**Hand-over note: visit to the aerial camera maker**

They build camera equipment for film crews and sell it through dealers, mostly to rental houses. They want a folding multi-rotor drone with a three-axis camera gimbal, about 200 a year. It is a premium product: picture and reliability come before price, but it must still earn money at that volume.

**Lifting**
- 9.1 kg under the aircraft, gimbal included. In pull-ups this load reaches 1.85 times its weight.
- The gimbal itself must hold camera outfits up to 6.8 kg.
- Full thrust at least 1.5 times the weight. One dead motor must still allow a controlled landing.
- Take-off mass under the 25 kg class limit.
- Five minutes' hover with a fifth of the charge left.

**Camera**
- Endless pan, tilt from 30° up to straight down, roll 30° each way, at 150°/s or better.
- No rotor shake in the picture, and no landing legs in shot at any pan angle.
- Cinema bodies about 124 mm wide and 140 mm high, with 3/8-16 threads above and below. Lens motors ride on a 15 mm rod.

**Handling**
- At most 2 m across, blades turning. Folded, with its propellers on and the gimbal off, it goes into a case 750 mm wide inside.
- One person sets it up by hand, with no tools and no loose pieces. Gimbal and batteries also come off by hand.
- It stands on its own legs with the camera fitted, and should survive a 1.5 m/s touchdown.
- Dry weather only.

**Batteries**
- Crews own 22.2 V, 10 Ah packs with EC5 plugs, 65 mm wide and 54 mm high. Lengths run from 170 to 240 mm.

**The maker**
- A small machining shop. It cannot lay up carbon fibre, and a mould has to pay for itself at 200 aircraft a year.

## Design

**What the flight asks of each rotor**

I budget 17.4 kg at take-off, which weighs 171 N. Eight rotors of 41 N give 328 N, or 1.9 times the weight. Hover draws about 120 A by estimate: 120 A × 22.2 V / 8 = 333 W a motor, against a continuous rating of 350 W. Even with the lighter aircraft, one 10 Ah pack would be down to its last fifth in four and a half minutes, so two fly in parallel: 0.8 × 20 Ah × 60 / 120 A = 8 minutes.

**Eight rotors or six**

When a motor stops, the opposite one must be throttled back too. Eight rotors then leave 6 × 41 = 246 N. Six larger rotors with the same total thrust leave 219 N, only 1.3 times the weight, so eight win. With 457 mm propellers on a 1,264 mm circle, neighbours are 484 mm apart and their tips clear by at least 20 mm, as the rotors lean 3.5° left and right in turn. The whole is 1,721 mm across.

**Getting it into a 750 mm case**

Pull-off booms would pack smallest, but they are eight loose pieces, each with a connector for 43 A that is worked at every flight. Instead each boom turns 133° on a vertical pin, 262 mm out, and lies across its neighbour's arm like the blades of an iris. The motor then stands 299 mm from the centre, and the outermost blade root makes the bundle about 665 mm wide.

The hub's top is 20 mm above the boom's root axis, so a straight 30 mm tube would strike the neighbouring arm. An S-bend lifts the outer part by 45 mm, which puts its underside 10 mm above the plate. The tube is 30 × 0.8. Thrust bends it at the socket's mouth with 41 N × 327 mm = 13.4 N m, or 26 MPa.

**A latch that cannot creep open**

A crank and a link stay pinned to arm and boom, and go 15° past centre. The boom closes on a screw head backed by disc springs, 265 N shut and 313 N at centre, so pin play does not loosen it. The springs alone are not enough: 313 N × 16.5 mm = 5.2 N m, which 14 N sideways at the motor overcomes. A sprung catch in the handle therefore hooks 1.5 mm into the hinge block, and the thumb draws it back.

**Rotor shake and the picture**

Isolating the camera alone is simplest, but a heavier mass on the same rubber is quieter. So packs and gimbal hang together on one floating frame, tied by four posts through the hub. Twenty-four silicone rings of 2.3 N/mm, with the give of their plate, come to about 45 N/mm under roughly 12 kg: √(45,000 / 12) / 2π = 10 Hz, far below the 105 Hz of a rotor at 6,300 rpm. The frame sinks 2.6 mm in hover and 4.8 mm at 1.85 g, of 6 mm between the keepers.

**Three axes without gears**

Backlash would show in the picture, so all three motors drive directly and the camera must balance. One millimetre of error with 6.8 kg costs 0.07 N m. The cage slides in its clamps and the camera rails slide on their saddles to trim it.

- Tilt: the outfit as a 0.36 m bar has 6.8 × 0.36² / 12 = 0.07 kg m². The motor's 0.4 N m turns it to 150°/s in about half a second.
- Roll: a similar inertia on 0.4 N m.
- Pan: about 0.2 kg m² by estimate, with the legs. At 0.6 N m it takes about a second.

The gimbal has its own battery and controller, which turn with the camera. No lead crosses the pan axis, so pan is endless without slip rings.

Roll carries the most. Outfit and cage, some 7.8 kg, hang 196 mm ahead of the beam's rear face and make 15 N m. On two 6805 bearings 26 mm apart, that puts about 1.4 kN on the front one at 1.85 g, half its static rating. Spindle and beam are 7075-T6.

**Legs that follow the lens**

Legs on the hub would pass through the picture as the camera pans, unless they retract, which needs more motors. Three legs on the pan link turn with the lens instead. The front pair stand 60° either side of it, and the level lens reaches ahead of their feet. They are 14 × 2 tubes of 7075-T6.

**What to mill, cut and mould**

Carbon would be lighter, but the shop cannot make it, and the 25 kg limit leaves room for metal.

- Most loaded plates are cut by laser from 7075-T6. The two hub plates are 2 mm thick and 36 mm apart, which makes a stiff box.
- Light plates are routed from phenolic laminate.
- Booms are 6061-T6, bent soft and then aged. The other tubes are sawn.
- Hinges, pods, clamps, pack walls and motor parts are milled or turned, which is the shop's own trade.
- Plastic parts that come six or eight to an aircraft reach 1,200 to 1,600 a year and are moulded, all but the lamp lenses in PA6-GF30. The blades are moulded too. A blade pulls about 1.05 kN at 6,300 rpm, so its eye is 19 mm wide and 7 mm thick round a metal bush.
- Single covers and the battery stops are sintered from nylon powder, without tools.

Bearings, magnetics, isolator rings, disc and wave springs, connectors and radios are bought.

**Current, leads and hand releases**

A heavy-copper board shares the packs out through two 30 A fuses a boom. Supply and command leads run inside each boom to a drive under its motor. At the hinge they lie in a stiff wrap that slides back into the hub, where 52 mm of slack covers the 40 mm that folding draws out. Pulling both EC5 plugs cuts off hub and rotors; gimbal and camera keep their own batteries.

Tray and gimbal each sit on a 30 mm plug in a split collar with a cam lever. Two sprung hooks back it up should the collar slip. The battery stops slide to suit 170 to 240 mm packs. Plain screws would take a key, so three hand knobs hold each stop, and their screws' ends are riveted over so that none comes off. With 0.1 N m on each they clamp 3 × 0.1 / (0.2 × 0.003) = 500 N. At a friction of 0.15 that holds 75 N, nearly three times the two packs' weight of 26 N.

A strap can slip or tear, and with straps alone the pack could then fall on people below. So a fixed wall stands 2.5 mm outside each pack and rises 33.5 mm beside it, past its middle at 27 mm. Both packs leaning on the wall's top at 1.85 g push with 49 N and bend it above its foot with 49 N × 35 mm = 1.7 N m, or 26 MPa.

**Building and servicing**

Motors, arms and propellers are built on the bench, and each propeller is balanced there and goes on whole. The arms are set on the bottom plate and plugged in, the walls follow, all of them are screwed from below, and the top plate closes the hub. The autopilot's leads are long enough to be plugged in with that plate held 80 mm up. An isolator cartridge slides out sideways after four screws, with the hub shut.

**Where it stands against the brief**

The model that follows still lacks the changes called for below; all of them must be made before release.

- 9.1 kg payload at 1.85 g: 165 N on the lower plug; to be tested. The gimbal weighs 3 to 3.5 kg by estimate, so a 6.8 kg outfit makes about 10 kg. Its front roll bearing carries that outfit at half its rating; the rest of the gimbal is to be proof-loaded. Until the gimbal has been weighed the aircraft should fly outfits only to about 5.6 kg, less what the sprung feet and longer legs add.
- Thrust: met, 1.9 at the budgeted mass against 1.5.
- Dead motor: enough thrust on paper; control to be tested.
- Under 25 kg: met, but this is the weakest spot. Metal in place of carbon, with the full payload, may bring the mass to about 20 kg. Thrust is then still 1.7 times the weight, but hover takes about 410 W a motor, above its rating. The aircraft needs motors rated above 410 W continuous, by a margin to be worked out with their own extra mass.
- Five minutes: 8 on paper at 17.4 kg; to be tested, and not assured at 20 kg until the motors' heat is known.
- Span and case: met, 1,721 of 2,000 mm and about 665 of 750 mm.
- Camera angles: met, with endless pan, 45° up to 90° down, and 45° of roll, where 30° up and 30° of roll are asked.
- 150°/s: the drives are set for 180; to be tested.
- Shake: to be tested. Legs out of shot: met at every pan angle with the roll joint at zero, as they stay over 70° off the axis of the zoom drawn, which at 15 mm sees less than 60° off it; a wide lens looking down at full roll is to be tested.
- Camera body, threads, lens rod, packs and plugs: met, with room for a body 124 mm wide and 140 mm high, 3/8-16 screws above and below, a 15 mm rod, and EC5 inlets for two packs 65 × 54 mm and 170 to 240 mm long.
- Set-up by hand: met for booms, gimbal, packs and battery stops; the stops' hold under vibration, and after their nylon has crept under the screw heads, is to be tested. Missed for the camera: fitting another one or trimming its rails takes a key. Captive hand knobs must replace the camera's screws, and a hand lever those of each rail, whose neck leaves no room for knobs; how they are held captive, their grip and their room in the cage have to be worked out and tested.
- Standing on its legs: met with the camera level, its lens motors 53 mm off the ground.
- Touchdown at 1.5 m/s: missed. The legs spring back from about 21 J, but with the heaviest camera even 1 m/s puts about 5 kN on the front roll bearing, nearly twice its static rating. The legs need sprung, damped feet, their stroke worked out to keep that bearing within its rating at 1.5 m/s. That adds mass, and takes longer legs to keep the camera off the ground.
- Dry weather: met; the motors are open and unsealed.
- Price: not costed. Nor is it shown that each mould pays for itself at 200 aircraft a year; both need quotes for moulds and parts before release.

design.py (build123d, millimetres) builds the pieces and their assembly, and ends with product, the parts list, where each made piece names the folder of its shop programs. Part 1 of 5:

FILE: design.py
"""Folding eight-rotor cinema drone with a three-axis camera gimbal on three legs."""

import functools
import math

from build123d import *


# Airframe. Heights count from the middle of the hub.
HUB_HEIGHT = 501
BOOM_COUNT, FIRST_BOOM, BOOM_STEP = 8, -112.5, -45
PLATE_T, CHASSIS_T, HUB_HALF = 2.5, 2, 18
HUB_TOP = HUB_HALF + CHASSIS_T
HUB_APOTHEM, HUB_FLAT, HUB_CORNER_R = 153, 31.5, 12
ARM_TIP, ARM_W, ARM_CORNER_R = 268, 42, 6
ARM_SLOT_R, ARM_SLOT = 178, (20, 10, 3.2)  # length, width, corner
BOTTOM_SLOTS = [(62, 26), (82, 40), (102, 54), (122, 66)]  # distance from the centre, length
SLOT_W = 11

# Side walls and their panels
WALL_FACE, WALL_T, WALL_HALF_W, WING_ANGLE, WING_L = 152.3, 2.5, 58.4, 32, 48
WALL_SCREW_R, WALL_THREAD_L = 147.5, 9
PANEL_T, PANEL_SCREW_Y = 1.3, 37
PANEL_OUTLINE = [(-31, -16), (31, -16), (44, -4), (44, 4), (31, 16), (-31, 16), (-44, 4), (-44, -4)]

# Boom hinge and its toggle latch. x counts from the tip of the arm.
BLOCK_L, BLOCK_W, BLOCK_GAP, BLOCK_REAR_T, BLOCK_FRONT_T = 67, 41, 28, 6, 14
BLOCK_FRONT_SCREWS = [(-10, -5), (-10, 5)]
BLOCK_REAR_SCREWS = [(-64, -12), (-64, 12)]
HINGE_PIN, SOCKET_PIN, CRANK_PIN = (-6, -16.5), (-6, 14.5), (-18, 16.5)
CABLE_WAY, CABLE_WAY_D, SOCKET_WAY_D = (-2, -1.5), 13.1, 13
SLEEVE_D, SLEEVE_BORE, SLEEVE_PITCH, SLEEVE_RIBS, WRAP_D = 13, 10.4, 3, 23, 9.6
HINGE_PIN_D, LATCH_PIN_D, PIN_PLAY = 4, 3, 0.05
BOND_GAP = 0.02  # the dowels are bonded with retaining compound, as a press fit would yield their thin eyes
HINGE_PIN_SEAT, LATCH_PIN_SEAT, HINGE_PIN_L, LATCH_PIN_L = HINGE_PIN_D + BOND_GAP, LATCH_PIN_D + BOND_GAP, 35, 26
# The toggle shuts 15 degrees past the line of its pins, and draws 0.33 as it passes centre. The open boom bears on the head of the tension screw, which floats on
# disc springs: 265 N shut and 313 N at centre, so that 9 N at the handle open it. The lock nut behind is set to stand clear of the block when the latch is shut.
STOP_GAP, TENSION_Z, TENSION_HEAD, TENSION_LIFT = 0.4, 11.5, 4, 0.2
STOP_SPRING = (10, 2.4, 3.6)  # outside, wall, fitted length
STOP_FLOOR = TENSION_HEAD + STOP_SPRING[2]
CRANK_L, CRANK_ANGLE, CRANK_H, LINK_H, LINK_T = 36, 6, 27.6, 19.6, 4
# The crank's two pins stand on their heads, under the chassis plates. They end 0.85 from the link, which floats 0.4
CRANK_PIN_L, CRANK_PIN_HEAD, CRANK_PIN_SINK = 6.35, (5, 0.9), 1
LINK_SCREWS = (17, 24)
# A side load on the boom could drive the toggle back to centre, so a sprung catch in the handle hooks 1.5 deep into the block's rear post. It takes 80 N of 100 N at the motor.
# x counts along the link from its eye
CATCH_W, CATCH_PLAY, CATCH_TRAVEL = 10.6, 0.2, 2
CATCH_NOSE, CATCH_PAD, CATCH_TAIL = (-8.5, 5.6), (-3, 5.5), (11, 4)  # tip and back; from and to; end and back
CATCH_SOLE, CATCH_LEAD_IN = 3.55, 1.8
CATCH_SPRING_SEAT, CATCH_WINDOW = (-0.5, 7.5), (14.5, 18.4, 14.6)  # the window's y, from and to, and its height
SET_SCREW_X = -24
KNUCKLE_R, KNUCKLE_H, BUSH_D, BUSH_L, BUSH_FLANGE = 4.5, 26, 6, 6, 0.9
KNUCKLE_GAP = KNUCKLE_H - 2 * BUSH_L
GUARD_T, GUARD_W, GUARD_R, GUARD_CURL, GUARD_Z, GUARD_PITCH = 0.5, 8.6, 2.1, 200, -2.5, 4.2
GUARD_POST = (-20, -14)
GUARD_X, GUARD_Y = sum(GUARD_POST) / 2, HINGE_PIN[1] - GUARD_R
GUARD_HOLES = [(GUARD_X, GUARD_Y, GUARD_Z + (k - 0.5) * GUARD_PITCH) for k in range(4)]
SOCKET_L, SOCKET_HALF, SOCKET_FLOOR = 37, 16.5, 4
SOCKET_PROFILE = [(0, 0), (23.4, 0), (23.4, 8), (16.2, 29), (16.2, SOCKET_L), (0, SOCKET_L)]
BRACKET_SCREWS = [(14, -11), (14, 11)]
SOCKET_FLUTE_X, SOCKET_FLUTES, SOCKET_FLUTE = 15, (-6, 6), (12, 5, 0.4)  # middle; heights; length, width, depth
SOCKET_KEY_X, SOCKET_KEY_R, SOCKET_KEY_L = 20, 13, 6  # a dowel through socket and tube stands the boom's bend upright
FOLD = 133
HANDLE_T = 2.5
HANDLE_UNDERSIDE = [(28, 2), (12, 2), (4, 9.3), (-9, 9.3)]
CLIP_PIVOT_X, CLIP_PIVOT_Z, CLIP_BASE_T, FINGER_T, FINGER_L, FINGER_HOLE = -33, 4.5, 2, 4.4, 19, 3.1
DETENT_H, DETENT_W, FINGER_SPRING = 0.4, 1.8, (7, 1.9, 1.6)  # the rib's height and foot; the spring's outside, wall and fitted length

# Boom and pod. Pod heights count from the boom's outer axis.
ROTOR_R, BOOM_RISE, CANT = 632, 45, 3.5
BOOM_D, BOOM_WALL, BEND_R, BEND_START = 30, 0.8, 65, 316
BEND_ANGLE = 32  # leaves the bender a straight to clamp between the bends
BOOM_SEAT_D, BOOM_KEY_HOLES = 30.1, (3.05, 2.55)  # in socket and pod; for the socket's dowel and the pod's screw
POD_FLOOR, BOOM_END_PLAY = -35, 1  # the keys alone place the tube, whose ends stand clear of the floors of socket and pod
BOOM_START, BOOM_END = ARM_TIP + SOCKET_FLOOR + BOOM_END_PLAY, ROTOR_R + POD_FLOOR - BOOM_END_PLAY
POD_D, POD_WALL, POD_BOTTOM, POD_TOP, POD_ROOF = 62, 1.5, 0.5, 16, 2.5
CLAMP_FROM, CLAMP_TO, CLAMP_R = -87, -32, 16.5
POD_LUGS, LUG_Y, LUG_HALF = (-80, -61), 19.5, 5
# Pod and boom have two key holes each. One pair lines up when the pod leans to the left, the other when it leans to the right
POD_KEYS, KEY_PAD_Z, KEY_PAD_W = {-CANT: -50, CANT: -41}, -18, 7
SLIT_W, SLIT_Z, SLIT_SAW_D, SLIT_SAW_END = 1, -0.2, 40, (-34, 32)
COVER_T, COVER_SCREWS, FLAP_SCREW_Z = 1.5, [(0, -25), (0, 25)], -10.5
LENS_X, LENS_SIZE, LENS_WALL = 18.5, (11, 20, 9), 1.4
DRIVE_D, DRIVE_Z, BOARD_T, THERMAL_PAD, HEAT_BOSS_Y = 57, 8.1, 1.6, (14, 18, 1.1), 4.5
POD_WAY_D, POD_WAY_Z, PHASE_SLOT_W = 10, 7.5, 4.6
PHASE_PADS, SUPPLY_PADS, BUS_PAD = [(-6.5, 17), (0, 17), (6.5, 17)], [(-17.5, -4.5), (-17.5, 4.5)], (-20, -12)

# Motor and propeller
MOTOR_D, MOTOR_SCREW_CIRCLE, MOTOR_PILOT_D = 54, 30, 16
FIN_GROOVES, FIN_GROOVE_W, FIN_ROOT_R, BASE_TOP = (17.5, 21, 24.5), 1.6, 22.5, 27.5
TOWER_D, TOWER_TOP, LOWER_BEARING_Z = 18, 44, 19
MOTOR_BEARING, BEARING_SEAT_D = (6, 13, 5, 8.2), 12.99  # 686: bore, outside, width, inner ring
FLOATING_SEAT_D, PRELOAD_SPRING = 13.01, (12.8, 0.9, 0.8)  # the upper outer ring slides on a wave spring: outside, wall, fitted length
STATOR_D, STATOR_Z, STATOR_H, STATOR_TEETH, MAGNETS = 45, 28.5, 13, 18, 20
RING_Z, RING_TOP, RING_BORE = 28, 43.5, 50.6
BELL_TOP, BELL_SPOKES, PROP_SCREW_CIRCLE = 52, 6, 14
BELL_OUTSIDE = [(10.5, BELL_TOP), (10.5, 51), (24.5, 46.5), (27, 45), (27, RING_TOP)]
BELL_INSIDE = [(23.5, 41.6), (23.5, 44.6), (14.5, 47.3), (10.5, 47.3), (10.5, 45), (4, 45), (4, TOWER_TOP)]
SHAFT_HEAD_D, SHAFT_HEAD_H, SHAFT_END = 8, 1.5, LOWER_BEARING_Z + 0.3  # ends short, so that its screw bears on the ring
PROP_D, BLADE_PIVOT, BLADE_FOLD = 457, 31, 100
BLADE_EYE_R, BLADE_ROOT_T, BLADE_NECK_T = 9.5, 7, 4.2
YOKE_T, STRAP_T, WASHER_T, BUMPER_X = 3, 2.5, 0.5, 15
YOKE_GAP = BLADE_ROOT_T + 2 * WASHER_T
BUSH_SINK = 1.2  # the bush is let into yoke and strap and clamped between them, so that the bolt takes none of the blade's pull
BLADE_BUSH, BLADE_WASHER = (10, 3.45, YOKE_GAP + 2 * BUSH_SINK), (13, 1.4, WASHER_T)  # outside, wall, length
# Along the blade: leading edge, trailing edge, pitch angle, edge thickness, crown
BLADE_STATIONS = [(10, BLADE_EYE_R, -BLADE_EYE_R, 0, BLADE_NECK_T, 0), (17, 8.5, -9.5, 6, 3, 0.7), (27, 9.5, -12.5, 15, 1.9, 1.7), (43, 13.5, -20, 18, 1, 2.3),
                  (66, 16, -26, 15.5, 0.9, 2.4), (96, 16, -25, 12.5, 0.9, 2.1), (130, 14, -21, 10.5, 0.9, 1.7), (160, 11.5, -17, 9, 0.9, 1.3),
                  (181, 8.5, -13.5, 7.5, 0.9, 0.9), (192, 5.5, -11, 7, 0.9, 0.6), (PROP_D / 2 - BLADE_PIVOT, 0, -7.5, 7, 0.9, 0.3)]

# Isolators, floating frame and quick releases
CARTRIDGES, CARTRIDGE_R, CARTRIDGE_SCREW, CARTRIDGE_SEAT, SEAT_WEB, KEEPER_T = 6, 100, 14.5, 5.5, 1.5, 2.5
# A cartridge's base reaches out beyond its upper seat. So all four screws come out upward, the base's through holes in the floating plate, and the cartridge slides out
BASE_SCREW, CLINCH_HOLE, ACCESS_D = 21.5, 4.2, 5.5
ISOLATOR_RING, RING_PLACES = (9, 5), (-7.56, -2.52, 2.52, 7.56)
FLOAT_Z, RAIL_L, RAIL_W, RAIL_H, RAIL_SCREW_X = 42, 190, 7, 6, 86
POSTS = [(x, y) for x in (-30, 30) for y in (-22, 22)]
POST_D, POST_HOLE, POST_BUFFER_D, POST_BOTTOM, POST_THREAD_L, VENT_D = 8, 13, 15, -23.5, 11, 32
ADAPTER_SCREWS = [(x, y) for x in (-13.5, 13.5) for y in (-13.5, 13.5)]
ADAPTER_PLUG_D, ADAPTER_SHOULDER, ADAPTER_L, ADAPTER_BORE = 30, 9, 36.8, 24
# The plug's tapered nose, its waist and the receiver's flared mouth let it in when it starts askew
ADAPTER_OUTSIDE = [(13, ADAPTER_L), (14.98, ADAPTER_L - 2.3), (14.98, ADAPTER_SHOULDER), (18.5, ADAPTER_SHOULDER), (18.5, 4), (23, 4), (23, 0)]
ADAPTER_WAIST, RECEIVER_FLARE = [(14.4, 29), (14.4, 21), (14.98, 18)], 2
RECEIVER_D, RECEIVER_L, RECEIVER_FLOOR, COLLAR_D, COLLAR_H = 48, 35, 4, 38, 8
# Each button rocks on a pin, and hooks into the plug's groove. Heights count from the receiver's mouth.
BUTTON_Y, BUTTON_W, BUTTON_TURN, BUTTON_PIN, CHEEK_Y, CHANNEL_FLOOR = 27, 11, 15, (22.5, 17), 25.5, 19.2
GROOVE_R, GROOVE_FROM, GROOVE_W, HOOK_TIP, HOOK_WINDOW = 13.5, 19, 5.5, (13.8, 22.7), (16.5, 26.8)
BUTTON_SPRING, SPRING_SEAT = (3.4, 0.4, 8), (17, 12.6)  # outside, wire, fitted length; where it stands
CLAMP_BOLT_X, EAR_HALF, CAM_R = -23.5, 6, 4.5
PAN_CASE_CIRCLE = 20

# Electronics in the hub
POWER_APOTHEM, POWER_T, POWER_Z, POWER_SCREW_R = 74, 2, -13, 68
PILLAR_D, PILLAR_L, PILLAR_THREAD_L = 6, HUB_HALF - POWER_Z - POWER_T, 9  # they hold the power board down, and tie the two plates together
SHELL_SIZE, SHELL_WALL, SHELL_SCREW_Y = (46, 84, 16), 1.6, 46
PILOT_SIZE, PILOT_Z, PILOT_SCREWS = (40, 78), 7.5, [(x, y) for x in (-16, 16) for y in (-35, 35)]
INLETS, INLET_SCREW_X, INLET_POLE = [(-22, 137), (22, 137)], 13.5, 4.5
INLET_SPACER, INLET_FLANGE_T = (6, 1.4, 28), 7  # the inlets stand on the bottom plate, so that the top plate lifts off over them
PILOT_PORTS = {"power": (1, 7), "satellite": (1, -7), "modem": (-1, 10), "control": (-1, 0), "lamp": (-1, -10)}  # side and y
BOOM_PLUG_R, BOOM_PLUG_Z, BOOM_PLUG_HALF, BOOM_PLUG_POLE = 93, -5, 11, 3.6
LAMP_Y, LAMP_SIZE = BOTTOM_SLOTS[-1][0], (30, 17, 5)  # the status lamp shines down through the hindmost slot
# Where the leads end on the power board
FEED_PLUS_X, FEED_MINUS_X, FEED_Y, OUTLET_R, OUTLET_Y, BUS_R = 2.8, 19, 41, 64, 9, 59
FEED_HOLES, OUTLET_HOLE = (7, 5), 2.8
PILOT_SOCKET, VIDEO_SOCKET, FPV_SOCKET = (48, 0), (-52, 0), (0, -52)
CONTROL_X, CONTROL_SIZE = -98, (37, 21, 9)
FPV_Y, FPV_PLATE_SCREWS = -186, [(-48, -160), (48, -160)]

# Battery tray
TRAY_Z = FLOAT_Z + 2 * PLATE_T + RAIL_H + ADAPTER_SHOULDER + RECEIVER_L
TRAY_T, PAD_SIZE = 3, (136, 40, 4)
DECK_Z = TRAY_Z + TRAY_T + PLATE_T
PACK_Z = DECK_Z + PAD_SIZE[2]
PACK_SIZE, PACK_X = (65, 176, 54), 33.5
STOP_SCREWS, STOP_Y, STOP_T, PACK_LENGTHS = (-32, 0, 32), 100, 3, (170, 240)  # the stops slide to suit the shortest and the longest packs
STOP_FOOT, STOP_REACH, STOP_WINDOW = (74, 3.8), (26, 19), (20, 18)  # width and thickness; under the packs and beyond them; width and length
STOP_CHANNEL, STOP_NUT_Z, DIVIDER = (5.8, 0.3), 1.8, (14, 12)  # width, and room under the wall; the channel's floor; length and height
STOP_SCREW_L, STOP_KNOB = 16, (12, 7.5)  # the knob's diameter and height
# A wall outside each pack: its inner face; thickness, length and height; the foot's reach and thickness; the screws' distance from the inner face, and their y
PACK_WALL_X, PACK_WALL, PACK_WALL_FOOT, PACK_WALL_SCREW = 68.5, (2.5, 64, 40), (12, 5), (7.5, 26)
GRIP_D, GRIP_WALL, GRIP_Z, UPRIGHT_X, UPRIGHT_T, UPRIGHT_SCREW_Y = 22, 1, 198, 97, 6, 8
GRIP_COLLAR, UPRIGHT_WINDOW, UPRIGHT_EYE_Z = (24, 17), (14, 64, 151), 135  # diameter and length; width, height and middle
BAND_Y, BAND_W, BAND_T, BAND_BEND_R, STUD_Z, BAND_KNEE_Z = 19.5, 14, 2, 2, 109, 119
STUD_NECK, STUD_HEAD = (6, 2.5), (11, 2.2)  # diameter and length. The strap's 35 N bear with 3 MPa on the smooth neck
BAND_TAB_L, BAND_TAB_RISE, BAND_LADDER = 8, 1.5, (12, 24, 36)  # spare holes, from the knee up

# Gimbal. Heights count from the floor.
PAN_TOP = HUB_HEIGHT + POST_BOTTOM - PLATE_T - ADAPTER_SHOULDER - RECEIVER_L
PAN_MOTOR_H, GIMBAL_MOTOR_H, OUTPUT_CIRCLE, CASE_SCREW = 35, 22.5, 28, 14
TUBE_D, TUBE_WALL, TUBE_CLAMP_H, TUBE_CLAMP_T, TUBE_BOLT = 25, 1, 30, 7, 16
SPIDER_Z = PAN_TOP - PAN_MOTOR_H + TUBE_CLAMP_H / 2
SPIDER_ANGLES, SPIDER_CLAMPS, SPIDER_T, TUBE_START = (-30, -150, 90), (56, 96), 3, 34
LEG_PLACES, LEG_CLAMP_L, LEG_OFFSET, LEG_SPLAY, LEG_D, LEG_WALL = (199, 199, 248), 22, 21, 21.7, 14, 2
LEG_ABOVE, FOOT_T = 17, 3
LEG_BELOW = (SPIDER_Z - LEG_D / 2 * math.sin(math.radians(LEG_SPLAY))) / math.cos(math.radians(LEG_SPLAY)) - FOOT_T
AXIS_Z, TILT_Y, BEAM_Y, BEAM_T = 185, -18, 168, 10
BEAM_CLAMP_L, BEAM_LUG_HALF, BEAM_CLAMP_SCREWS = 26, 7, (-10, 4)
BEAM_WINDOWS = [[(24, 23), (24, -23), (52, -17.5)], [(30, 23), (82, 12.5), (57, -15)], [(64, -15), (90, 9), (112, -5.5)]]  # the camera twists the chords beside them
COLUMN_Y, COLUMN_T, COLUMN_W = BEAM_Y + BEAM_T + GIMBAL_MOTOR_H, 30, 38
# The roll joint. Its z counts back from the beam. The camera hangs in front of it with 15 N m; at 1.85 g that is 1.4 kN on the front bearing, half of its static rating
ROLL_BEARING, ROLL_SEAT_D, ROLL_SHOULDER_D, ROLL_BEARING_Z = (25, 37, 7, 28.8), 36.99, 34, (26, 52)  # 6805: bore, outside, width, inner ring
ROLL_STATOR, ROLL_WINDING, ROLL_ROTOR, ROLL_STACK_Z = (50, 35, 14), (1.6, 4), (33.8, 26, 18), 5  # outside, bore, length; bare rim, height; outside, bore, length
HOUSING_D, HOUSING_MOUTH, HOUSING_BACK, HOUSING_NECK_D, HOUSING_SCREW_CIRCLE = 62, 1, 29, 43, 55
HOUSING_GROOVES, HOUSING_GROOVE_W, HOUSING_ROOT_R, ROLL_LEAD_WAY = (2.5, 6.5, 10.5, 14.5), 2.5, 26.5, (23.5, 4.5)  # the lead's z and hole
SPINDLE_BORE, SPINDLE_COLLAR_D, SPINDLE_PILOT, SPINDLE_SCREW_CIRCLE, BEAM_SCREW_SINK = 12, 28.5, 2, 18.5, 3.5
ROLL_CAP_T, ENCODER_MAGNET, ROLL_ENCODER, ENCODER_GAP, ROLL_ENCODER_PITCH = 3.5, (6, 2.5), (28, 22, 1.6), 2.5, 22
COLUMN_CELLS, COLUMN_CELL_H, LATTICE_T, CONTROLLER_SCREWS = (58, 99, 140, 181), 41, 5, (37.5, 119.5)
SIDE_TUBE_X, SIDE_TUBE_FROM, SIDE_TUBE_TO, SIDE_CLAMPS = 151, 10, 226, (36, 76)
CAGE_X, CAGE_HALF_W, CAGE_HALF_H, ROD_D, ROD_WALL, ROD_PITCH = -11, 112, 108, 15, 1, 23
CAP_W, CAP_L, CAP_T, SPLIT, SADDLE_L, CORNER_L, CORNER_SEAT = 42, 20, 10, 0.5, 38, 28, 11
TOGGLE_SEAT, TOGGLE_WASHER_D, TOGGLE_STUD_L = 7.5, 8, 16  # leaves 3 between channel and tube, 125 MPa at the toggle's 1.5 kN, and lets the toggles pass the side tube
TILT_BEARING, TILT_SEAT_D = (8, 16, 5, 10.6), 15.99  # 688: bore, outside, width, inner ring
AXLE_FLANGE_T, AXLE_SHOULDER = 4, 5
CAMERA_SIZE, CAMERA_FRONT, LENS_DROP, CAMERA_SCREWS = (124, 160, 140), 14, 6, (62, 90)
# The balance: the cage slides up in its side saddles, and the camera's rails along their saddles, until their weight lies on the axes.
CAGE_RISE, CAMERA_SLIDE, SLIDE_RANGE = 7.5, 12, 6
RAIL_FORWARD, RAIL_BACK = 40, 14  # with the camera's own slots that trims 1.8 N m for a light lens, and 0.8 for a missing battery
CAMERA_RAIL_H = CAGE_HALF_H - CAP_T - CAMERA_SIZE[2] / 2
LENS_ROD, LENS_ROD_FROM, LENS_MOTORS = (-28, -75), -178, (-158, -88)
HOLDER_X, HOLDER_Y, HOLDER_SCREWS = 21, 62, (66, 86)
GIMBAL_PACK, HOLDER_WALL, HOLDER_PLAY, HOLDER_BARB = (28, 72, 38), 8.4, 0.5, 1.8
SENSOR_SIZE = (26, 10, 12)
LID_WALL, LID_TAPER, PAN_LID_H, TILT_LID_H, LID_SCREW_R = 1.5, 25, 10, 6, 29
TIE_PLACES, TIE_SIZE, TIE_LEAD_D = (106, 143), (2.5, 1), 3  # along the side tube; width and thickness

PITCH = {2: 0.4, 2.5: 0.45, 3: 0.5, 4: 0.7, 5: 0.8}
CLEAR = {2: 2.4, 2.5: 2.9, 3: 3.4, 4: 4.5}
X, Y, Z = Vector(1, 0, 0), Vector(0, 1, 0), Vector(0, 0, 1)
BASE = (Align.CENTER, Align.CENTER, Align.MIN)
CUT = Mode.SUBTRACT


def polar(r, angle):
    return r * math.cos(math.radians(angle)), r * math.sin(math.radians(angle))


def circle_of(d, count, start=0):
    return [polar(d / 2, start + 360 * k / count) for k in range(count)]


def level(points, z):
    return [(x, y, z) for x, y in points]


def rods(points, way, d, length, mode=Mode.ADD):
    with Locations(*[Plane(origin=p, z_dir=way) for p in points]):
        Cylinder(d / 2, length, align=BASE, mode=mode)


def cones(points, way, d0, d1, length, mode=Mode.ADD):
    with Locations(*[Plane(origin=p, z_dir=way) for p in points]):
        Cone(d0 / 2, d1 / 2, length, align=BASE, mode=mode)


def holes(points, way, d, depth):
    rods(points, way, d, depth, CUT)


def tapped(points, way, d, depth):
    """Blind threads, drilled four pitches deeper."""
    holes(points, way, d, depth)
    holes(points, way, d - PITCH[d], depth + 4 * PITCH[d])


def seats(points, way, d, depth, lead=0.4):
    """Bores with a lead-in chamfer."""
    holes(points, way, d, depth)
    cones(points, way, d + 2 * lead, d, lead, CUT)


def countersunk(points, way, depth):
    """For ISO 10642 M3."""
    seats(points, way, CLEAR[3], depth, lead=1.7)


def block(x0, x1, y0, y1, z0, z1, mode=Mode.ADD):
    with Locations(((x0 + x1) / 2, (y0 + y1) / 2, (z0 + z1) / 2)):
        Box(x1 - x0, y1 - y0, z1 - z0, mode=mode)


def outline(points, r=0):
    """A polygon with rounded corners."""
    area = sum(a[0] * b[1] - a[1] * b[0] for a, b in zip(points, [*points[1:], points[0]]))
    with BuildSketch() as sketch:
        Polygon(*(points if area > 0 else points[::-1]), align=None)
        if r:
            fillet(sketch.vertices(), r)
    return sketch.sketch


def turned(profile, mode=Mode.ADD):
    """Revolves (radius, z) points about Z."""
    revolve(Plane.XZ * outline(profile), Axis.Z, mode=mode)


def corners_near(sketch, points, within=2.5):
    return [v for v in sketch.vertices() if any(math.dist((v.X, v.Y), p) < within for p in points)]


def both_sides(points):
    """A half outline and its mirror image across the first axis."""
    return [*points, *[(u, -v) for u, v in points[::-1] if v]]


@functools.cache
def make_tube(d, wall, length):
    with BuildPart() as tube:
        with BuildSketch():
            Circle(d / 2)
            Circle(d / 2 - wall, mode=CUT)
        extrude(amount=length)
    return tube.part


# ---------------------------------------------------------------- hub

BOOM_ANGLES = [FIRST_BOOM + BOOM_STEP * k for k in range(BOOM_COUNT)]
WALL_ANGLES = [45 * k for k in range(BOOM_COUNT)]


def on_arms(points):
    """Points that count from an arm's tip, on all eight arms."""
    return [tuple(Vector(ARM_TIP + x, y).rotate(Axis.Z, a))[:2] for a in BOOM_ANGLES for x, y in points]


WALL_SCREWS = [polar(WALL_SCREW_R, a) for a in WALL_ANGLES]
POWER_SCREWS = circle_of(2 * POWER_SCREW_R, 4, 22.5)
CARTRIDGE_SCREWS, BASE_SCREWS = ([tuple(Vector(CARTRIDGE_R, y).rotate(Axis.Z, 360 * k / CARTRIDGES))[:2] for k in range(CARTRIDGES) for y in (-half, half)]
                                 for half in (CARTRIDGE_SCREW, BASE_SCREW))
SHELL_SCREWS = [(0, -SHELL_SCREW_Y), (0, SHELL_SCREW_Y)]
INLET_SCREWS = [(x + side * INLET_SCREW_X, y) for x, y in INLETS for side in (-1, 1)]


def chassis_outline():
    """The octagon with its eight slotted arms."""
    root = Vector(HUB_APOTHEM, HUB_FLAT).rotate(Axis.Z, -22.5)
    arm = [(root.X, root.Y), (ARM_TIP - BLOCK_L, -ARM_W / 2), (ARM_TIP, -ARM_W / 2), (ARM_TIP, ARM_W / 2), (ARM_TIP - BLOCK_L, ARM_W / 2), (root.X, -root.Y)]
    with BuildSketch() as sketch:
        add(outline([tuple(Vector(p).rotate(Axis.Z, a))[:2] for a in BOOM_ANGLES[::-1] for p in arm]))
        fillet([v for v in sketch.vertices() if Vector(v).length > ARM_TIP], ARM_CORNER_R)
        fillet([v for v in sketch.vertices() if Vector(v).length < HUB_APOTHEM + 10], HUB_CORNER_R - 0.7)
        with PolarLocations(ARM_SLOT_R, BOOM_COUNT, FIRST_BOOM):
            RectangleRounded(*ARM_SLOT, mode=CUT)
        with Locations(*POSTS):
            Circle(POST_HOLE / 2, mode=CUT)
    return sketch.sketch


def make_bottom_plate():
    with BuildPart() as plate:
        with BuildSketch():
            add(chassis_outline())
            for r, length in BOTTOM_SLOTS:
                with PolarLocations(r, BOOM_COUNT):
                    RectangleRounded(SLOT_W, length, 3.2, mode=CUT)
            Circle(VENT_D / 2, mode=CUT)
            with Locations(*POSTS):
                Circle(POST_BUFFER_D / 2, mode=CUT)
        extrude(amount=CHASSIS_T)
        countersunk(level(on_arms(BLOCK_FRONT_SCREWS + BLOCK_REAR_SCREWS) + WALL_SCREWS + POWER_SCREWS + INLET_SCREWS, 0), Z, CHASSIS_T)
    return plate.part


def make_top_plate():
    with BuildPart() as plate:
        with BuildSketch():
            add(chassis_outline())
            for r, length, width in ((127, 60, 10), (112, 44, 8), (72, 30, 22)):
                with PolarLocations(r, 4, 45):
                    RectangleRounded(width, length, 3.2, mode=CUT)
            with PolarLocations(120, 2, 90):
                RectangleRounded(9, 62, 3.2, mode=CUT)
            for r in (104, 88, 72):
                with PolarLocations(r, 2, 90), Locations((0, -18), (0, 18)):
                    RectangleRounded(9, 22, 3.2, mode=CUT)
            for r in (126, 76):
                with PolarLocations(r, 2), Locations((0, -21), (0, 21)):
                    RectangleRounded(13, 22, 3.2, mode=CUT)
            with Locations(*INLETS):
                SlotOverall(20.4, 10.4, mode=CUT)
        extrude(amount=CHASSIS_T)
        countersunk(level(on_arms(BLOCK_FRONT_SCREWS) + WALL_SCREWS + POWER_SCREWS, CHASSIS_T), -Z, CHASSIS_T)
        holes(level(on_arms(BLOCK_REAR_SCREWS) + FPV_PLATE_SCREWS + SHELL_SCREWS, 0), Z, CLEAR[3], CHASSIS_T)
        holes(level(BASE_SCREWS, 0), Z, CLINCH_HOLE, CHASSIS_T)
    return plate.part


def wall_line(depth, reach):
    """Half of a side wall in plan, at that depth under its outer face: corner, end of the wing."""
    along, inward = Vector(polar(1, WING_ANGLE)), Vector(polar(1, WING_ANGLE + 90))
    corner = Vector(WALL_FACE, HUB_FLAT + 0.4)
    return corner + Vector(-depth, depth * math.tan(math.radians(45 - WING_ANGLE / 2))), corner + along * reach + inward * depth


def wall_band(front, back, reach=WING_L, half=HUB_HALF):
    """The layer of a side wall between two depths."""
    with BuildSketch() as sketch:
        with BuildLine():
            ends = []
            for depth in (front, back):
                corner, end = wall_line(depth, reach)
                FilletPolyline((end.X, -end.Y), (corner.X, -corner.Y), corner, end, radius=HUB_CORNER_R + depth)
                ends.append(end)
            Line(*ends)
            Line(*[(e.X, -e.Y) for e in ends])
        make_face()
    return extrude(sketch.sketch, half, both=True, mode=Mode.PRIVATE)


def panel_prism(gap):
    with BuildSketch(Plane.YZ.offset(WALL_FACE - 12)) as sketch:
        add(outline(PANEL_OUTLINE, 3))
        if gap:
            offset(amount=gap)
    return extrude(sketch.sketch, 50, mode=Mode.PRIVATE)


def panel_screws(x):
    return [(x, side * PANEL_SCREW_Y, 0) for side in (-1, 1)]


def make_side_wall(threads=True):
    seat = WALL_FACE - PANEL_T
    with BuildPart() as wall:
        cones(panel_screws(seat - 1.4), X, 11, 11.8, 22)
        add(wall_band(0, 14), mode=Mode.INTERSECT)
        add(wall_band(0, WALL_T))
        cones(panel_screws(seat - 6), X, 4.8, 5.2, 5)
        extrude(outline([(seat - 0.5, -3.8), (seat - 0.5, 3.8), (WALL_SCREW_R - 3.5, 3.3), (WALL_SCREW_R - 3.5, -3.3)]), HUB_HALF, both=True)
        add(wall_band(-1, PANEL_T) & panel_prism(0.2), mode=CUT)
        cones(panel_screws(seat), X, 8.3, 9.1, 22, CUT)
        with BuildSketch(Plane.YZ.offset(seat - 3)):  # service windows
            with Locations((-15, 0), (15, 0)):
                RectangleRounded(18, 22, 3)
        extrude(amount=5, mode=CUT)
        block(0, ARM_TIP, -WALL_HALF_W, WALL_HALF_W, -HUB_HALF, HUB_HALF, Mode.INTERSECT)
        holes(panel_screws(seat), -X, 1.8, 6)
        holes([(WALL_SCREW_R, 0, -HUB_HALF)], Z, 3 - PITCH[3], 2 * HUB_HALF)
        for side in (-1, 1) if threads else ():
            holes([(WALL_SCREW_R, 0, side * HUB_HALF)], -side * Z, 3, WALL_THREAD_L)
    return wall.part


def make_side_panel():
    seat = WALL_FACE - PANEL_T
    with BuildPart() as panel:
        cones(panel_screws(seat), X, 8, 8.8, 22)
        add(wall_band(0, 14), mode=Mode.INTERSECT)
        add(wall_band(0, PANEL_T) & panel_prism(0))
        with BuildSketch(Plane.YZ.offset(WALL_FACE)):
            with Locations((17, 0)):
                SlotOverall(20, 12, rotation=90)
                SlotOverall(17, 9, rotation=90, mode=CUT)
                SlotOverall(10, 3, rotation=90)
        extrude(amount=0.8)
        cones(panel_screws(WALL_FACE), X, 5.2, 6, 22, CUT)
        holes(panel_screws(seat), X, 2.5, PANEL_T)
    return panel.part


def make_power_board():
    """Shares the packs' current out to the eight booms"""
    with BuildPart() as board:
        with BuildSketch():
            RegularPolygon(POWER_APOTHEM, 8, major_radius=False, rotation=22.5)
        extrude(amount=POWER_T)
        holes(level(POSTS, 0), Z, POST_HOLE, POWER_T)
        holes(level(POWER_SCREWS, 0), Z, 3.2, POWER_T)
        holes([(0, FEED_Y, 0)], Z, FEED_HOLES[0], POWER_T)
        holes([(-FEED_MINUS_X, FEED_Y, 0), (FEED_MINUS_X, FEED_Y, 0)], Z, FEED_HOLES[1], POWER_T)
        holes(level(on_arms([(OUTLET_R - ARM_TIP, side * OUTLET_Y) for side in (-1, 1)]), 0), Z, OUTLET_HOLE, POWER_T)
    return board.part


def make_autopilot_board():
    with BuildPart() as board:
        with BuildSketch():
            Rectangle(*PILOT_SIZE)
        extrude(amount=BOARD_T)
        holes(level(PILOT_SCREWS, 0), Z, 2.7, BOARD_T)
    return board.part


def make_autopilot_shell():
    """A cup under the top plate, notched for the plugs, which go in from the sides"""
    w, length, h = SHELL_SIZE
    floor = HUB_HALF - h
    with BuildPart() as shell:
        with BuildSketch(Plane.XY.offset(floor)):
            RectangleRounded(w, length, 3)
        extrude(amount=h)
        with BuildSketch(Plane.XY.offset(HUB_HALF - 9)):
            SlotOverall(2 * SHELL_SCREW_Y + 8, 8, rotation=90)
        extrude(amount=9)
        with BuildSketch(Plane.XY.offset(floor + SHELL_WALL)):
            RectangleRounded(w - 2 * SHELL_WALL, length - 2 * SHELL_WALL, 1.4)
        extrude(amount=h, mode=CUT)
        rods(level(PILOT_SCREWS, floor), Z, 6, PILOT_Z - floor)
        holes(level(PILOT_SCREWS, floor), Z, 1.8, PILOT_Z)
        holes(level(SHELL_SCREWS, HUB_HALF), -Z, 2.3, 9)
        block(-w, w, -15, 15, PILOT_Z + 1, HUB_HALF, CUT)
    return shell.part


# ---------------------------------------------------------------- hinge, latch and clip

CRANK_END = tuple(Vector(CRANK_PIN) + Vector(polar(CRANK_L, 180 + CRANK_ANGLE)))[:2]
LINK_L = math.dist(CRANK_END, SOCKET_PIN)
LINK_ANGLE = math.degrees(math.atan2(SOCKET_PIN[1] - CRANK_END[1], SOCKET_PIN[0] - CRANK_END[0]))
SET_SCREW_TIP = LINK_T / 2 + (CRANK_L + SET_SCREW_X + 1.2) * math.tan(math.radians(CRANK_ANGLE - LINK_ANGLE))


def crank_turn(fold):
    """How far the crank turns on the arm when the boom is folded so far."""
    reach = Vector(HINGE_PIN) + (Vector(SOCKET_PIN) - Vector(HINGE_PIN)).rotate(Axis.Z, -fold) - Vector(CRANK_PIN)
    at_pin = math.degrees(math.acos((CRANK_L**2 + reach.length**2 - LINK_L**2) / (2 * CRANK_L * reach.length)))
    return 180 + CRANK_ANGLE - math.degrees(math.atan2(reach.Y, reach.X)) - at_pin


def make_hinge_block():
    rear = BLOCK_REAR_T - BLOCK_L
    with BuildPart() as hinge:
        with BuildSketch() as plan:
            with Locations((-STOP_GAP, 0)):
                Rectangle(BLOCK_L - STOP_GAP, BLOCK_W, align=(Align.MAX, Align.CENTER))
            fillet(plan.vertices().group_by(Axis.X)[-1], ARM_CORNER_R)
            with Locations((-BLOCK_FRONT_T, 0)):
                RectangleRounded(45, 26, 6.5, align=(Align.MAX, Align.CENTER), mode=CUT)
        extrude(amount=HUB_HALF, both=True)
        for x0, x1, y, side in ((rear, -BLOCK_FRONT_T, 0, 1), (rear, GUARD_POST[0], 0, -1), (GUARD_POST[1], 5, -11, -1)):
            with BuildSketch(Plane.XZ.offset(-y)), Locations(((x0 + x1) / 2, 0)):
                RectangleRounded(x1 - x0, BLOCK_GAP, 3.2)
            extrude(amount=-side * BLOCK_W, mode=CUT)
        for y0, y1 in ((8.5, BLOCK_W), (-BLOCK_W, GUARD_Y)):
            block(GUARD_POST[0] - 5, 1, y0, y1, -BLOCK_GAP / 2, BLOCK_GAP / 2, CUT)
        tapped(GUARD_HOLES, Y, 2, 4.2)
        seats([(-STOP_GAP, *CABLE_WAY)], -X, CABLE_WAY_D, BLOCK_L / 2, 0.8)
        seats([(-BLOCK_L, *CABLE_WAY)], X, CABLE_WAY_D, BLOCK_L / 2, 0.8)
        for side in (-1, 1):
            tapped(level(BLOCK_FRONT_SCREWS + BLOCK_REAR_SCREWS, side * HUB_HALF), -side * Z, 3, 7)
        holes([(0, 0, TENSION_Z)], -X, STOP_SPRING[0] + 0.2, STOP_FLOOR)
        holes([(0, 0, TENSION_Z)], -X, 4.1, BLOCK_FRONT_T)
        seats([(*HINGE_PIN, HUB_HALF)], -Z, HINGE_PIN_SEAT, 2 * HUB_HALF, 0.3)
        for side in (-1, 1):
            holes([(*CRANK_PIN, side * HUB_HALF)], -side * Z, CRANK_PIN_HEAD[0] + 0.2, CRANK_PIN_SINK)
            seats([(*CRANK_PIN, side * (HUB_HALF - CRANK_PIN_SINK))], -side * Z, LATCH_PIN_SEAT, HUB_HALF, 0.3)
        holes([(*SOCKET_PIN, HUB_HALF)], -Z, 3.4, 5)  # lets the socket's pin in
        inner, outer, height = CATCH_WINDOW
        with BuildSketch(Plane.YZ.offset(-BLOCK_L)), Locations(((inner + outer) / 2, 0)):
            RectangleRounded(outer - inner, height, 1.7)
        extrude(amount=BLOCK_REAR_T, mode=CUT)
    return hinge.part


CRANK_PIN_OUTSIDE = [(LATCH_PIN_D / 2 - 0.3, -CRANK_PIN_L), (LATCH_PIN_D / 2, 0.3 - CRANK_PIN_L), (LATCH_PIN_D / 2, 0), (CRANK_PIN_HEAD[0] / 2, 0), (CRANK_PIN_HEAD[0] / 2, CRANK_PIN_HEAD[1])]


def make_crank_pin():
    with BuildPart() as pin:
        turned([(0, -CRANK_PIN_L), *CRANK_PIN_OUTSIDE, (0, CRANK_PIN_HEAD[1])])
    return pin.part


KEY_WAY = Vector(0, 1, -1).normalized()
SOCKET_KEY = X * SOCKET_KEY_X + KEY_WAY * SOCKET_KEY_R

def make_boom_socket():
    with BuildPart() as socket:
        revolve(outline([(x, r) for r, x in SOCKET_PROFILE]), Axis.X)
        block(0, SOCKET_L, -SOCKET_HALF, SOCKET_HALF, -SOCKET_HALF, SOCKET_HALF, Mode.INTERSECT)
        for (x, y), r, height in ((HINGE_PIN, KNUCKLE_R, KNUCKLE_H), (SOCKET_PIN, 4, CRANK_H)):
            out = math.copysign(1, y)
            with BuildSketch():
                with Locations((x, y)):
                    Circle(r)
                add(outline([(x, y - out * r), (2, y - out * r), (8, y), (-2, y + out * r), (x, y + out * r)]))
            extrude(amount=height / 2, both=True)
        block(-12, 0, 10, 24, -10, 10, CUT)
        for x, y in ((0, -10), (10, -SOCKET_HALF)):
            block(-12, x, -24, y, -KNUCKLE_GAP / 2, KNUCKLE_GAP / 2, CUT)
        seats([(SOCKET_L, 0, 0)], -X, BOOM_SEAT_D, SOCKET_L - SOCKET_FLOOR, 0.3)
        seats([(0, *CABLE_WAY)], X, SOCKET_WAY_D, SOCKET_FLOOR, 0.8)
        holes([SOCKET_KEY], KEY_WAY, LATCH_PIN_SEAT, SOCKET_HALF)
        with BuildSketch(Plane.XZ.offset(SOCKET_HALF)), Locations(*[(SOCKET_FLUTE_X, z) for z in SOCKET_FLUTES]):
            RectangleRounded(*SOCKET_FLUTE[:2], 2.1)
        extrude(amount=-SOCKET_FLUTE[2], mode=CUT)
        for side in (-1, 1):
            seats([(*HINGE_PIN, side * KNUCKLE_H / 2)], -side * Z, BUSH_D, KNUCKLE_H / 2, 0.3)
        seats([(*SOCKET_PIN, CRANK_H / 2)], -Z, LATCH_PIN_SEAT, CRANK_H, 0.3)
        holes([(x, -SOCKET_HALF, z) for x, z in BRACKET_SCREWS], Y, 2.5, 9)
    return socket.part


BUSH_OUTSIDE = [(2.7, BUSH_L), (BUSH_D / 2 + 0.01, BUSH_L - 0.5), (BUSH_D / 2 + 0.01, 0), (4, 0), (4, -BUSH_FLANGE)]


def make_hinge_bush():
    with BuildPart() as bush:
        turned([(0, BUSH_L), *BUSH_OUTSIDE, (0, -BUSH_FLANGE)])
        holes([(0, 0, BUSH_L)], -Z, HINGE_PIN_D + PIN_PLAY, BUSH_L + BUSH_FLANGE)
    return bush.part


def make_hinge_guard():
    """A strip that curls round the hinge pin between the socket's ears, so that the leads' wrap slides on a smooth face. Its origin is on the pin."""
    middle = GUARD_R + GUARD_T / 2
    with BuildPart() as guard:
        with BuildSketch():
            with BuildLine():
                Line((GUARD_POST[0] - HINGE_PIN[0], -middle), (0, -middle))
                CenterArc((0, 0), middle, -90, GUARD_CURL)
            trace(line_width=GUARD_T)
        extrude(amount=GUARD_W / 2, both=True)
        holes([(x - HINGE_PIN[0], -GUARD_R, z - GUARD_Z) for x, _, z in GUARD_HOLES[:2]], -Y, CLEAR[2], GUARD_T)
    return guard.part


def make_latch_crank():
    with BuildPart() as crank:
        with BuildSketch() as plan:
            SlotCenterPoint((-CRANK_L / 2, 0), (0, 0), 7)
            add(outline([(SET_SCREW_X - 8, -2), (SET_SCREW_X - 4, -8), (SET_SCREW_X + 4, -8), (SET_SCREW_X + 8, -2)]))
            fillet(corners_near(plan, [(SET_SCREW_X - 7, -3.5), (SET_SCREW_X + 7, -3.5)], 1), 4.2)
        extrude(amount=CRANK_H / 2, both=True)
        block(-CRANK_L - 5, 5, -4.2, 5, -10, 10, CUT)
        holes([(0, 0, -CRANK_H / 2)], Z, LATCH_PIN_D + PIN_PLAY, CRANK_H)
        seats([(-CRANK_L, 0, CRANK_H / 2)], -Z, LATCH_PIN_SEAT, CRANK_H, 0.3)
        holes([(SET_SCREW_X, -8, 0)], Y, 3, 4)
    return crank.part


def make_latch_link():
    with BuildPart() as link:
        with BuildSketch() as plan:
            Circle(3.5)
            with Locations((LINK_L, 0)):
                Circle(4)
            with Locations((LINK_L / 2, 0)):
                Rectangle(LINK_L, LINK_T)
            fillet([v for v in plan.vertices() if abs(abs(v.Y) - LINK_T / 2) < 0.01], 4.2)
        extrude(amount=LINK_H / 2, both=True)
        holes([(0, 0, -LINK_H / 2), (LINK_L, 0, -LINK_H / 2)], Z, LATCH_PIN_D + PIN_PLAY, LINK_H)
        holes([(x, LINK_T / 2, 0) for x in LINK_SCREWS], -Y, 2.5, LINK_T)
    return link.part


CATCH_WAY_W, CATCH_WAY_END = CATCH_W + 2 * CATCH_PLAY, CATCH_TAIL[0] + CATCH_TRAVEL + CATCH_PLAY
BRIDGE_X, BRIDGE_UNDER, HANDLE_LIP = CATCH_PAD[1] + CATCH_TRAVEL, CATCH_TAIL[1] + CATCH_PLAY, HANDLE_UNDERSIDE[-1][1]


def make_latch_handle():
    """Its tip holds the catch's shoulder down. A bridge behind the window holds its tail, seats its spring and stops it."""
    foot, back = LINK_T / 2, CATCH_WAY_END + 1.2
    with BuildPart() as handle:
        extrude(outline([*HANDLE_UNDERSIDE, *[(x, y + HANDLE_T) for x, y in HANDLE_UNDERSIDE[::-1]]]), 10, both=True)
        with BuildSketch(Plane.XZ):
            with Locations((9.5, 0)):
                RectangleRounded(37, 18, 3)
            with Locations((CATCH_PAD[0], 0)):
                Rectangle(CATCH_WAY_END - CATCH_PAD[0], CATCH_WAY_W, align=(Align.MIN, Align.CENTER), mode=CUT)
        extrude(amount=-14, mode=Mode.INTERSECT)
        extrude(outline([(BRIDGE_X, BRIDGE_UNDER), (CATCH_WAY_END, BRIDGE_UNDER), (CATCH_WAY_END, foot), (back, foot), (back, foot + HANDLE_T), (BRIDGE_X + 2, HANDLE_LIP),
                         (BRIDGE_X + 0.05, HANDLE_LIP)]), CATCH_WAY_W / 2, both=True)
        holes([(x, 0, 0) for x in LINK_SCREWS], Y, CLEAR[2.5], 6)
    return handle.part


def make_latch_catch():
    """Slides on the link. The thumb draws it back by its lip; as the latch shuts, the post's edge does so by the slope under its nose"""
    (tip, back), (front, rear), (end, tail) = CATCH_NOSE, CATCH_PAD, CATCH_TAIL
    shoulder, pad, heel = HANDLE_LIP - CATCH_PLAY, HANDLE_LIP + HANDLE_T - 1, LINK_T / 2 + 0.05
    with BuildPart() as catch:
        extrude(outline([(tip, back), (tip, CATCH_SOLE + CATCH_LEAD_IN), (tip + CATCH_LEAD_IN, CATCH_SOLE), (rear - 1.5, CATCH_SOLE), (rear - 1.5, heel), (end, heel), (end, tail), (rear, tail),
                         (rear, pad), (front + 2.5, pad), (front + 2.5, pad + 3), (front, pad + 3), (front, shoulder), (tip + 2.2, shoulder), (tip + 2.2, back)]), CATCH_W / 2, both=True)
        holes([(*CATCH_SPRING_SEAT, 0)], X, BUTTON_SPRING[0] + 0.2, BUTTON_SPRING[2])
    return catch.part


def detent_section(base):
    """The rib and its grooves, with flanks at 45 degrees, standing on x = base."""
    return outline(both_sides([(base - 0.5, DETENT_W / 2), (base, DETENT_W / 2), (base + DETENT_H, DETENT_W / 2 - DETENT_H)]))


def detent_grooves():
    groove = extrude(detent_section(0), CLIP_PIVOT_Z + 0.5, both=True, mode=Mode.PRIVATE)
    return [groove, groove.rotate(Axis.X, 90)]


def make_clip_cradle():
    """The neighbouring boom, folded, lies between its horn and its finger."""
    boss = CLIP_PIVOT_X - 9
    with BuildPart() as cradle:
        extrude(outline(both_sides([(CLIP_PIVOT_X, 5), (-52, 7), (-62, 17), (-68, 17), (-80, 9)]), 2), CLIP_BASE_T)
        for inset, mode in ((0, Mode.ADD), (1.8, CUT)):
            for z, length, width, r in ((0 if inset else CLIP_BASE_T, 14, 17, 4), (22 - inset, 9.5, 11, 3.5)):
                with BuildSketch(Plane.XY.offset(z)), Locations((-71.5, 0)):
                    RectangleRounded(length - 2 * inset, width - 2 * inset, r - inset)
            loft(mode=mode)
            if not inset:
                fillet(cradle.edges().group_by(Axis.Z)[-1], 2.5)
        with BuildSketch(Plane.YZ.offset(-66.2)):
            add(outline([(-1.4, CLIP_BASE_T), (1.4, CLIP_BASE_T), (1.1, 9), (-1.1, 9)]))
        extrude(amount=boss + 67.2)
        with BuildSketch(Plane.XY.offset(CLIP_BASE_T)), Locations((CLIP_PIVOT_X - 4.5, 0)):
            Rectangle(9, 7.4)
        extrude(amount=6.5, taper=0.6)
        extrude(detent_section(CLIP_PIVOT_X), CLIP_BASE_T + 6.5)
        holes(level(BLOCK_REAR_SCREWS, 0), Z, CLEAR[3], CLIP_BASE_T)
        holes([(CLIP_PIVOT_X + DETENT_H, 0, CLIP_PIVOT_Z)], -X, 2.3, 8.5 + DETENT_H)
    return cradle.part


def make_clip_finger():
    """Its spring presses one of two grooves onto the cradle's rib, flat and upright; 5 N at the tip lift it out. Its square heel stops it upright."""
    r = CLIP_PIVOT_Z
    with BuildPart() as finger:
        with BuildSketch(Plane.YZ) as side:
            add(outline([(-r, -r), (FINGER_L, -r), (FINGER_L, -1), (r, r), (-r, r)]))
            fillet(corners_near(side, [(-r, -r)]), r - 0.05)
            fillet(corners_near(side, [(FINGER_L, -1)], 1), 2)
        extrude(amount=FINGER_T, taper=0.6)
        add(detent_grooves(), mode=CUT)
        holes([(0, 0, 0)], X, FINGER_HOLE, FINGER_T)
    return finger.part


# ---------------------------------------------------------------- boom, pod, motor and propeller

BEND_LEG = BEND_R * math.tan(math.radians(BEND_ANGLE / 2))
BOOM_KNEES = [(BEND_START + BEND_LEG, 0), (BEND_START + BEND_LEG + BOOM_RISE / math.tan(math.radians(BEND_ANGLE)), BOOM_RISE)]


def make_boom():
    with BuildPart() as boom:
        with BuildLine(Plane.XZ):
            FilletPolyline((BOOM_START, 0), *BOOM_KNEES, (BOOM_END, BOOM_RISE), radius=BEND_R)
        with BuildSketch(Plane.YZ.offset(BOOM_START)):
            Circle(BOOM_D / 2)
            Circle(BOOM_D / 2 - BOOM_WALL, mode=CUT)
        sweep()
        holes([X * ARM_TIP + SOCKET_KEY], KEY_WAY, BOOM_KEY_HOLES[0], 4)
        for cant, x in POD_KEYS.items():
            holes([(ROTOR_R + x, 0, BOOM_RISE)], -Z.rotate(Axis.X, cant), BOOM_KEY_HOLES[1], BOOM_D)
    return boom.part


def make_motor_pod():
    r, room = POD_D / 2, POD_TOP - POD_ROOF
    with BuildPart() as pod:
        with BuildSketch(Plane.XY.offset(POD_BOTTOM)) as plan:
            Circle(r)
            with Locations((CLAMP_FROM / 2, 0)):
                Rectangle(-CLAMP_FROM, 2 * CLAMP_R)
            fillet(corners_near(plan, [(-26, -CLAMP_R), (-26, CLAMP_R)]), 10)
        extrude(amount=POD_TOP - POD_BOTTOM)
        with BuildSketch(Plane.YZ.offset(CLAMP_FROM)):
            add(outline([(-CLAMP_R - 8, 7), (-CLAMP_R, 7), (-8, POD_TOP), (8, POD_TOP), (CLAMP_R, 7), (CLAMP_R + 8, 7), (CLAMP_R + 8, 20), (-CLAMP_R - 8, 20)]))
        facets = extrude(amount=-CLAMP_FROM, mode=Mode.PRIVATE)
        add(facets - Solid.make_cylinder(r, 30), mode=CUT)
        with BuildSketch(Plane.YZ.offset(CLAMP_FROM)):
            Circle(CLAMP_R)
            Rectangle(40, 20, align=(Align.CENTER, Align.MIN), mode=CUT)
            Rectangle(2 * CLAMP_R, POD_BOTTOM, align=(Align.CENTER, Align.MIN))
        extrude(amount=CLAMP_TO - CLAMP_FROM)
        with BuildSketch(), Locations(*[(x, LUG_Y - 4) for x in POD_LUGS]):
            SlotCenterToCenter(8, 7.4, rotation=90)
        extrude(amount=LUG_HALF, both=True)
        with BuildSketch(Plane.XY.offset(KEY_PAD_Z)):
            SlotCenterPoint((sum(POD_KEYS.values()) / 2, 0), (POD_KEYS[CANT], 0), KEY_PAD_W)
        extrude(amount=-KEY_PAD_Z)
        holes([(0, 0, 0)], Z, POD_D - 2 * POD_WALL, DRIVE_Z)
        with BuildSketch(Plane.XY.offset(DRIVE_Z)) as upper:
            Circle(r - POD_WALL)
            with Locations(*[(x, y * 1.2) for x, y in COVER_SCREWS]):
                SlotCenterToCenter(10, 7, rotation=90, mode=CUT)
            fillet([v for v in upper.vertices() if abs(v.Y) > r - 3], 3.2)
        extrude(amount=room - DRIVE_Z, mode=CUT)
        with BuildSketch(Plane.XY.offset(room)), Locations((0, HEAT_BOSS_Y)):  # takes the bridge's heat, through its pad
            RectangleRounded(*THERMAL_PAD[:2], 1)
        extrude(amount=DRIVE_Z + 1 - room)
        seats([(CLAMP_FROM, 0, 0)], X, BOOM_SEAT_D, POD_FLOOR - CLAMP_FROM, 0.3)
        holes([(x, 0, KEY_PAD_Z) for x in POD_KEYS.values()], Z, 2.5, 4)
        holes([(POD_FLOOR, 0, POD_WAY_Z)], X, POD_WAY_D, 7)  # cable way
        with BuildSketch(Plane.XY.offset(SLIT_Z - SLIT_W / 2)):
            SlotCenterPoint((CLAMP_FROM, SLIT_SAW_END[1]), SLIT_SAW_END, SLIT_SAW_D)
        extrude(amount=SLIT_W, mode=CUT)
        holes([(x, LUG_Y, 0) for x in POD_LUGS], Z, CLEAR[2.5], LUG_HALF)
        holes([(x, LUG_Y, 0) for x in POD_LUGS], -Z, 2.5, LUG_HALF)
        seats([(0, 0, POD_TOP)], -Z, MOTOR_PILOT_D, 2, 0.3)
        holes(level(circle_of(MOTOR_SCREW_CIRCLE, 4, 45), room), Z, CLEAR[3], POD_ROOF)
        with BuildSketch(Plane.XY.offset(room)):  # phase leads
            SlotCenterPoint(PHASE_PADS[1], PHASE_PADS[2], PHASE_SLOT_W)
        extrude(amount=POD_ROOF, mode=CUT)
        holes(level(COVER_SCREWS, DRIVE_Z), Z, 2.5, POD_TOP)
        holes([(CLAMP_TO, 0, FLAP_SCREW_Z)], -X, 2, 4)
    return pod.part


def make_pod_cover(drilled=True):
    under = POD_BOTTOM - COVER_T
    with BuildPart() as cover:
        with BuildSketch(Plane.XY.offset(under)):
            Circle(POD_D / 2)
            with Locations((CLAMP_TO + 5, 0)):
                Rectangle(10, 30)
            with Locations((LENS_X, 0)):
                Ellipse(LENS_SIZE[0] - LENS_WALL, LENS_SIZE[1] - LENS_WALL, mode=CUT)
        extrude(amount=COVER_T)
        with BuildSketch(Plane.XZ):
            add(outline([(CLAMP_TO, under), (CLAMP_TO + 1.8, under), (CLAMP_TO + 1.5, -15), (CLAMP_TO + 0.13, -15)]))
        flap = extrude(amount=15, both=True, mode=Mode.PRIVATE)
        add(flap & Solid.make_cylinder(14.9, 5, Plane.YZ.offset(CLAMP_TO - 1)))
        cones(level(COVER_SCREWS, POD_BOTTOM), Z, 6.4, 6, DRIVE_Z - BOARD_T - POD_BOTTOM)
        holes(level(COVER_SCREWS, under), Z, CLEAR[2.5], DRIVE_Z)
        with BuildSketch(Plane.XY.offset(under)), Locations((LENS_X, 0)):
            Ellipse(LENS_SIZE[0] + 0.15, LENS_SIZE[1] + 0.15)
        extrude(amount=0.5, mode=CUT)
        if drilled:
            holes([(CLAMP_TO, 0, FLAP_SCREW_Z)], X, CLEAR[2], 3)
    return cover.part


def dome(a, b, h):
    """Half an egg under z = 0, lofted through ellipses."""
    rings = [(math.cos(math.radians(t)), math.sin(math.radians(t))) for t in (8, 22, 36, 50, 64, 78)]
    return Solid.make_loft([Wire.make_ellipse(b * c, a * c, Plane((0, 0, -h * (s - rings[0][1]) / (1 - rings[0][1])), x_dir=Y, z_dir=Z)) for c, s in rings])


def make_light_lens():
    with BuildPart() as lens:
        add(dome(*LENS_SIZE))
        add(dome(*[size - LENS_WALL for size in LENS_SIZE]), mode=CUT)
    return lens.part


def make_drive_board():
    with BuildPart() as board:
        with BuildSketch():
            Circle(DRIVE_D / 2)
            with Locations((-DRIVE_D / 2, 0)):
                RectangleRounded(14, 16, 2, mode=CUT)
        extrude(amount=BOARD_T)
        holes(level(COVER_SCREWS, 0), Z, 2.7, BOARD_T)
    return board.part


BASE_FOOT = POD_TOP - 1.5
BASE_UPPER = [(TOWER_D / 2 - 0.5, TOWER_TOP), (TOWER_D / 2 - 0.02, TOWER_TOP - 0.5), (TOWER_D / 2 - 0.02, STATOR_Z), (10.5, STATOR_Z), (10.5, BASE_TOP), (MOTOR_D / 2, BASE_TOP)]
BASE_LOWER = [(MOTOR_PILOT_D / 2 - 0.4, BASE_FOOT), (MOTOR_PILOT_D / 2 - 0.02, BASE_FOOT + 0.4), (MOTOR_PILOT_D / 2 - 0.02, POD_TOP), (MOTOR_D / 2, POD_TOP)]
TOWER_BORE = 11.5


def make_motor_base():
    width = MOTOR_BEARING[2]
    with BuildPart() as base:
        turned([(0, TOWER_TOP), *BASE_UPPER, *BASE_LOWER[::-1], (0, BASE_FOOT)])
        for z in FIN_GROOVES:
            turned([(FIN_ROOT_R, z), (MOTOR_D, z), (MOTOR_D, z + FIN_GROOVE_W), (FIN_ROOT_R, z + FIN_GROOVE_W)], CUT)
        turned([(10.5, 25), (21.5, 25), (21.5, BASE_TOP), (10.5, BASE_TOP)], CUT)  # room for the coils
        with BuildSketch(Plane.XY.offset(POD_TOP)) as windows:
            Circle(24)
            Circle(11.5, mode=CUT)
            for angle in (-45, 45):
                Rectangle(MOTOR_D, 7, rotation=angle, mode=CUT)
            fillet(windows.vertices().filter_by(lambda v: abs(v.Y) > 1), 3.2)
        extrude(amount=BASE_TOP - POD_TOP, mode=CUT)
        holes([(0, 0, BASE_FOOT)], Z, TOWER_BORE, TOWER_TOP)
        seats([(0, 0, TOWER_TOP)], -Z, FLOATING_SEAT_D, width + PRELOAD_SPRING[2], 0.3)
        seats([(0, 0, BASE_FOOT)], Z, BEARING_SEAT_D, LOWER_BEARING_Z + width - BASE_FOOT, 0.3)
        holes(level(circle_of(MOTOR_SCREW_CIRCLE, 4, 45), POD_TOP), Z, 3, 10)
    return base.part
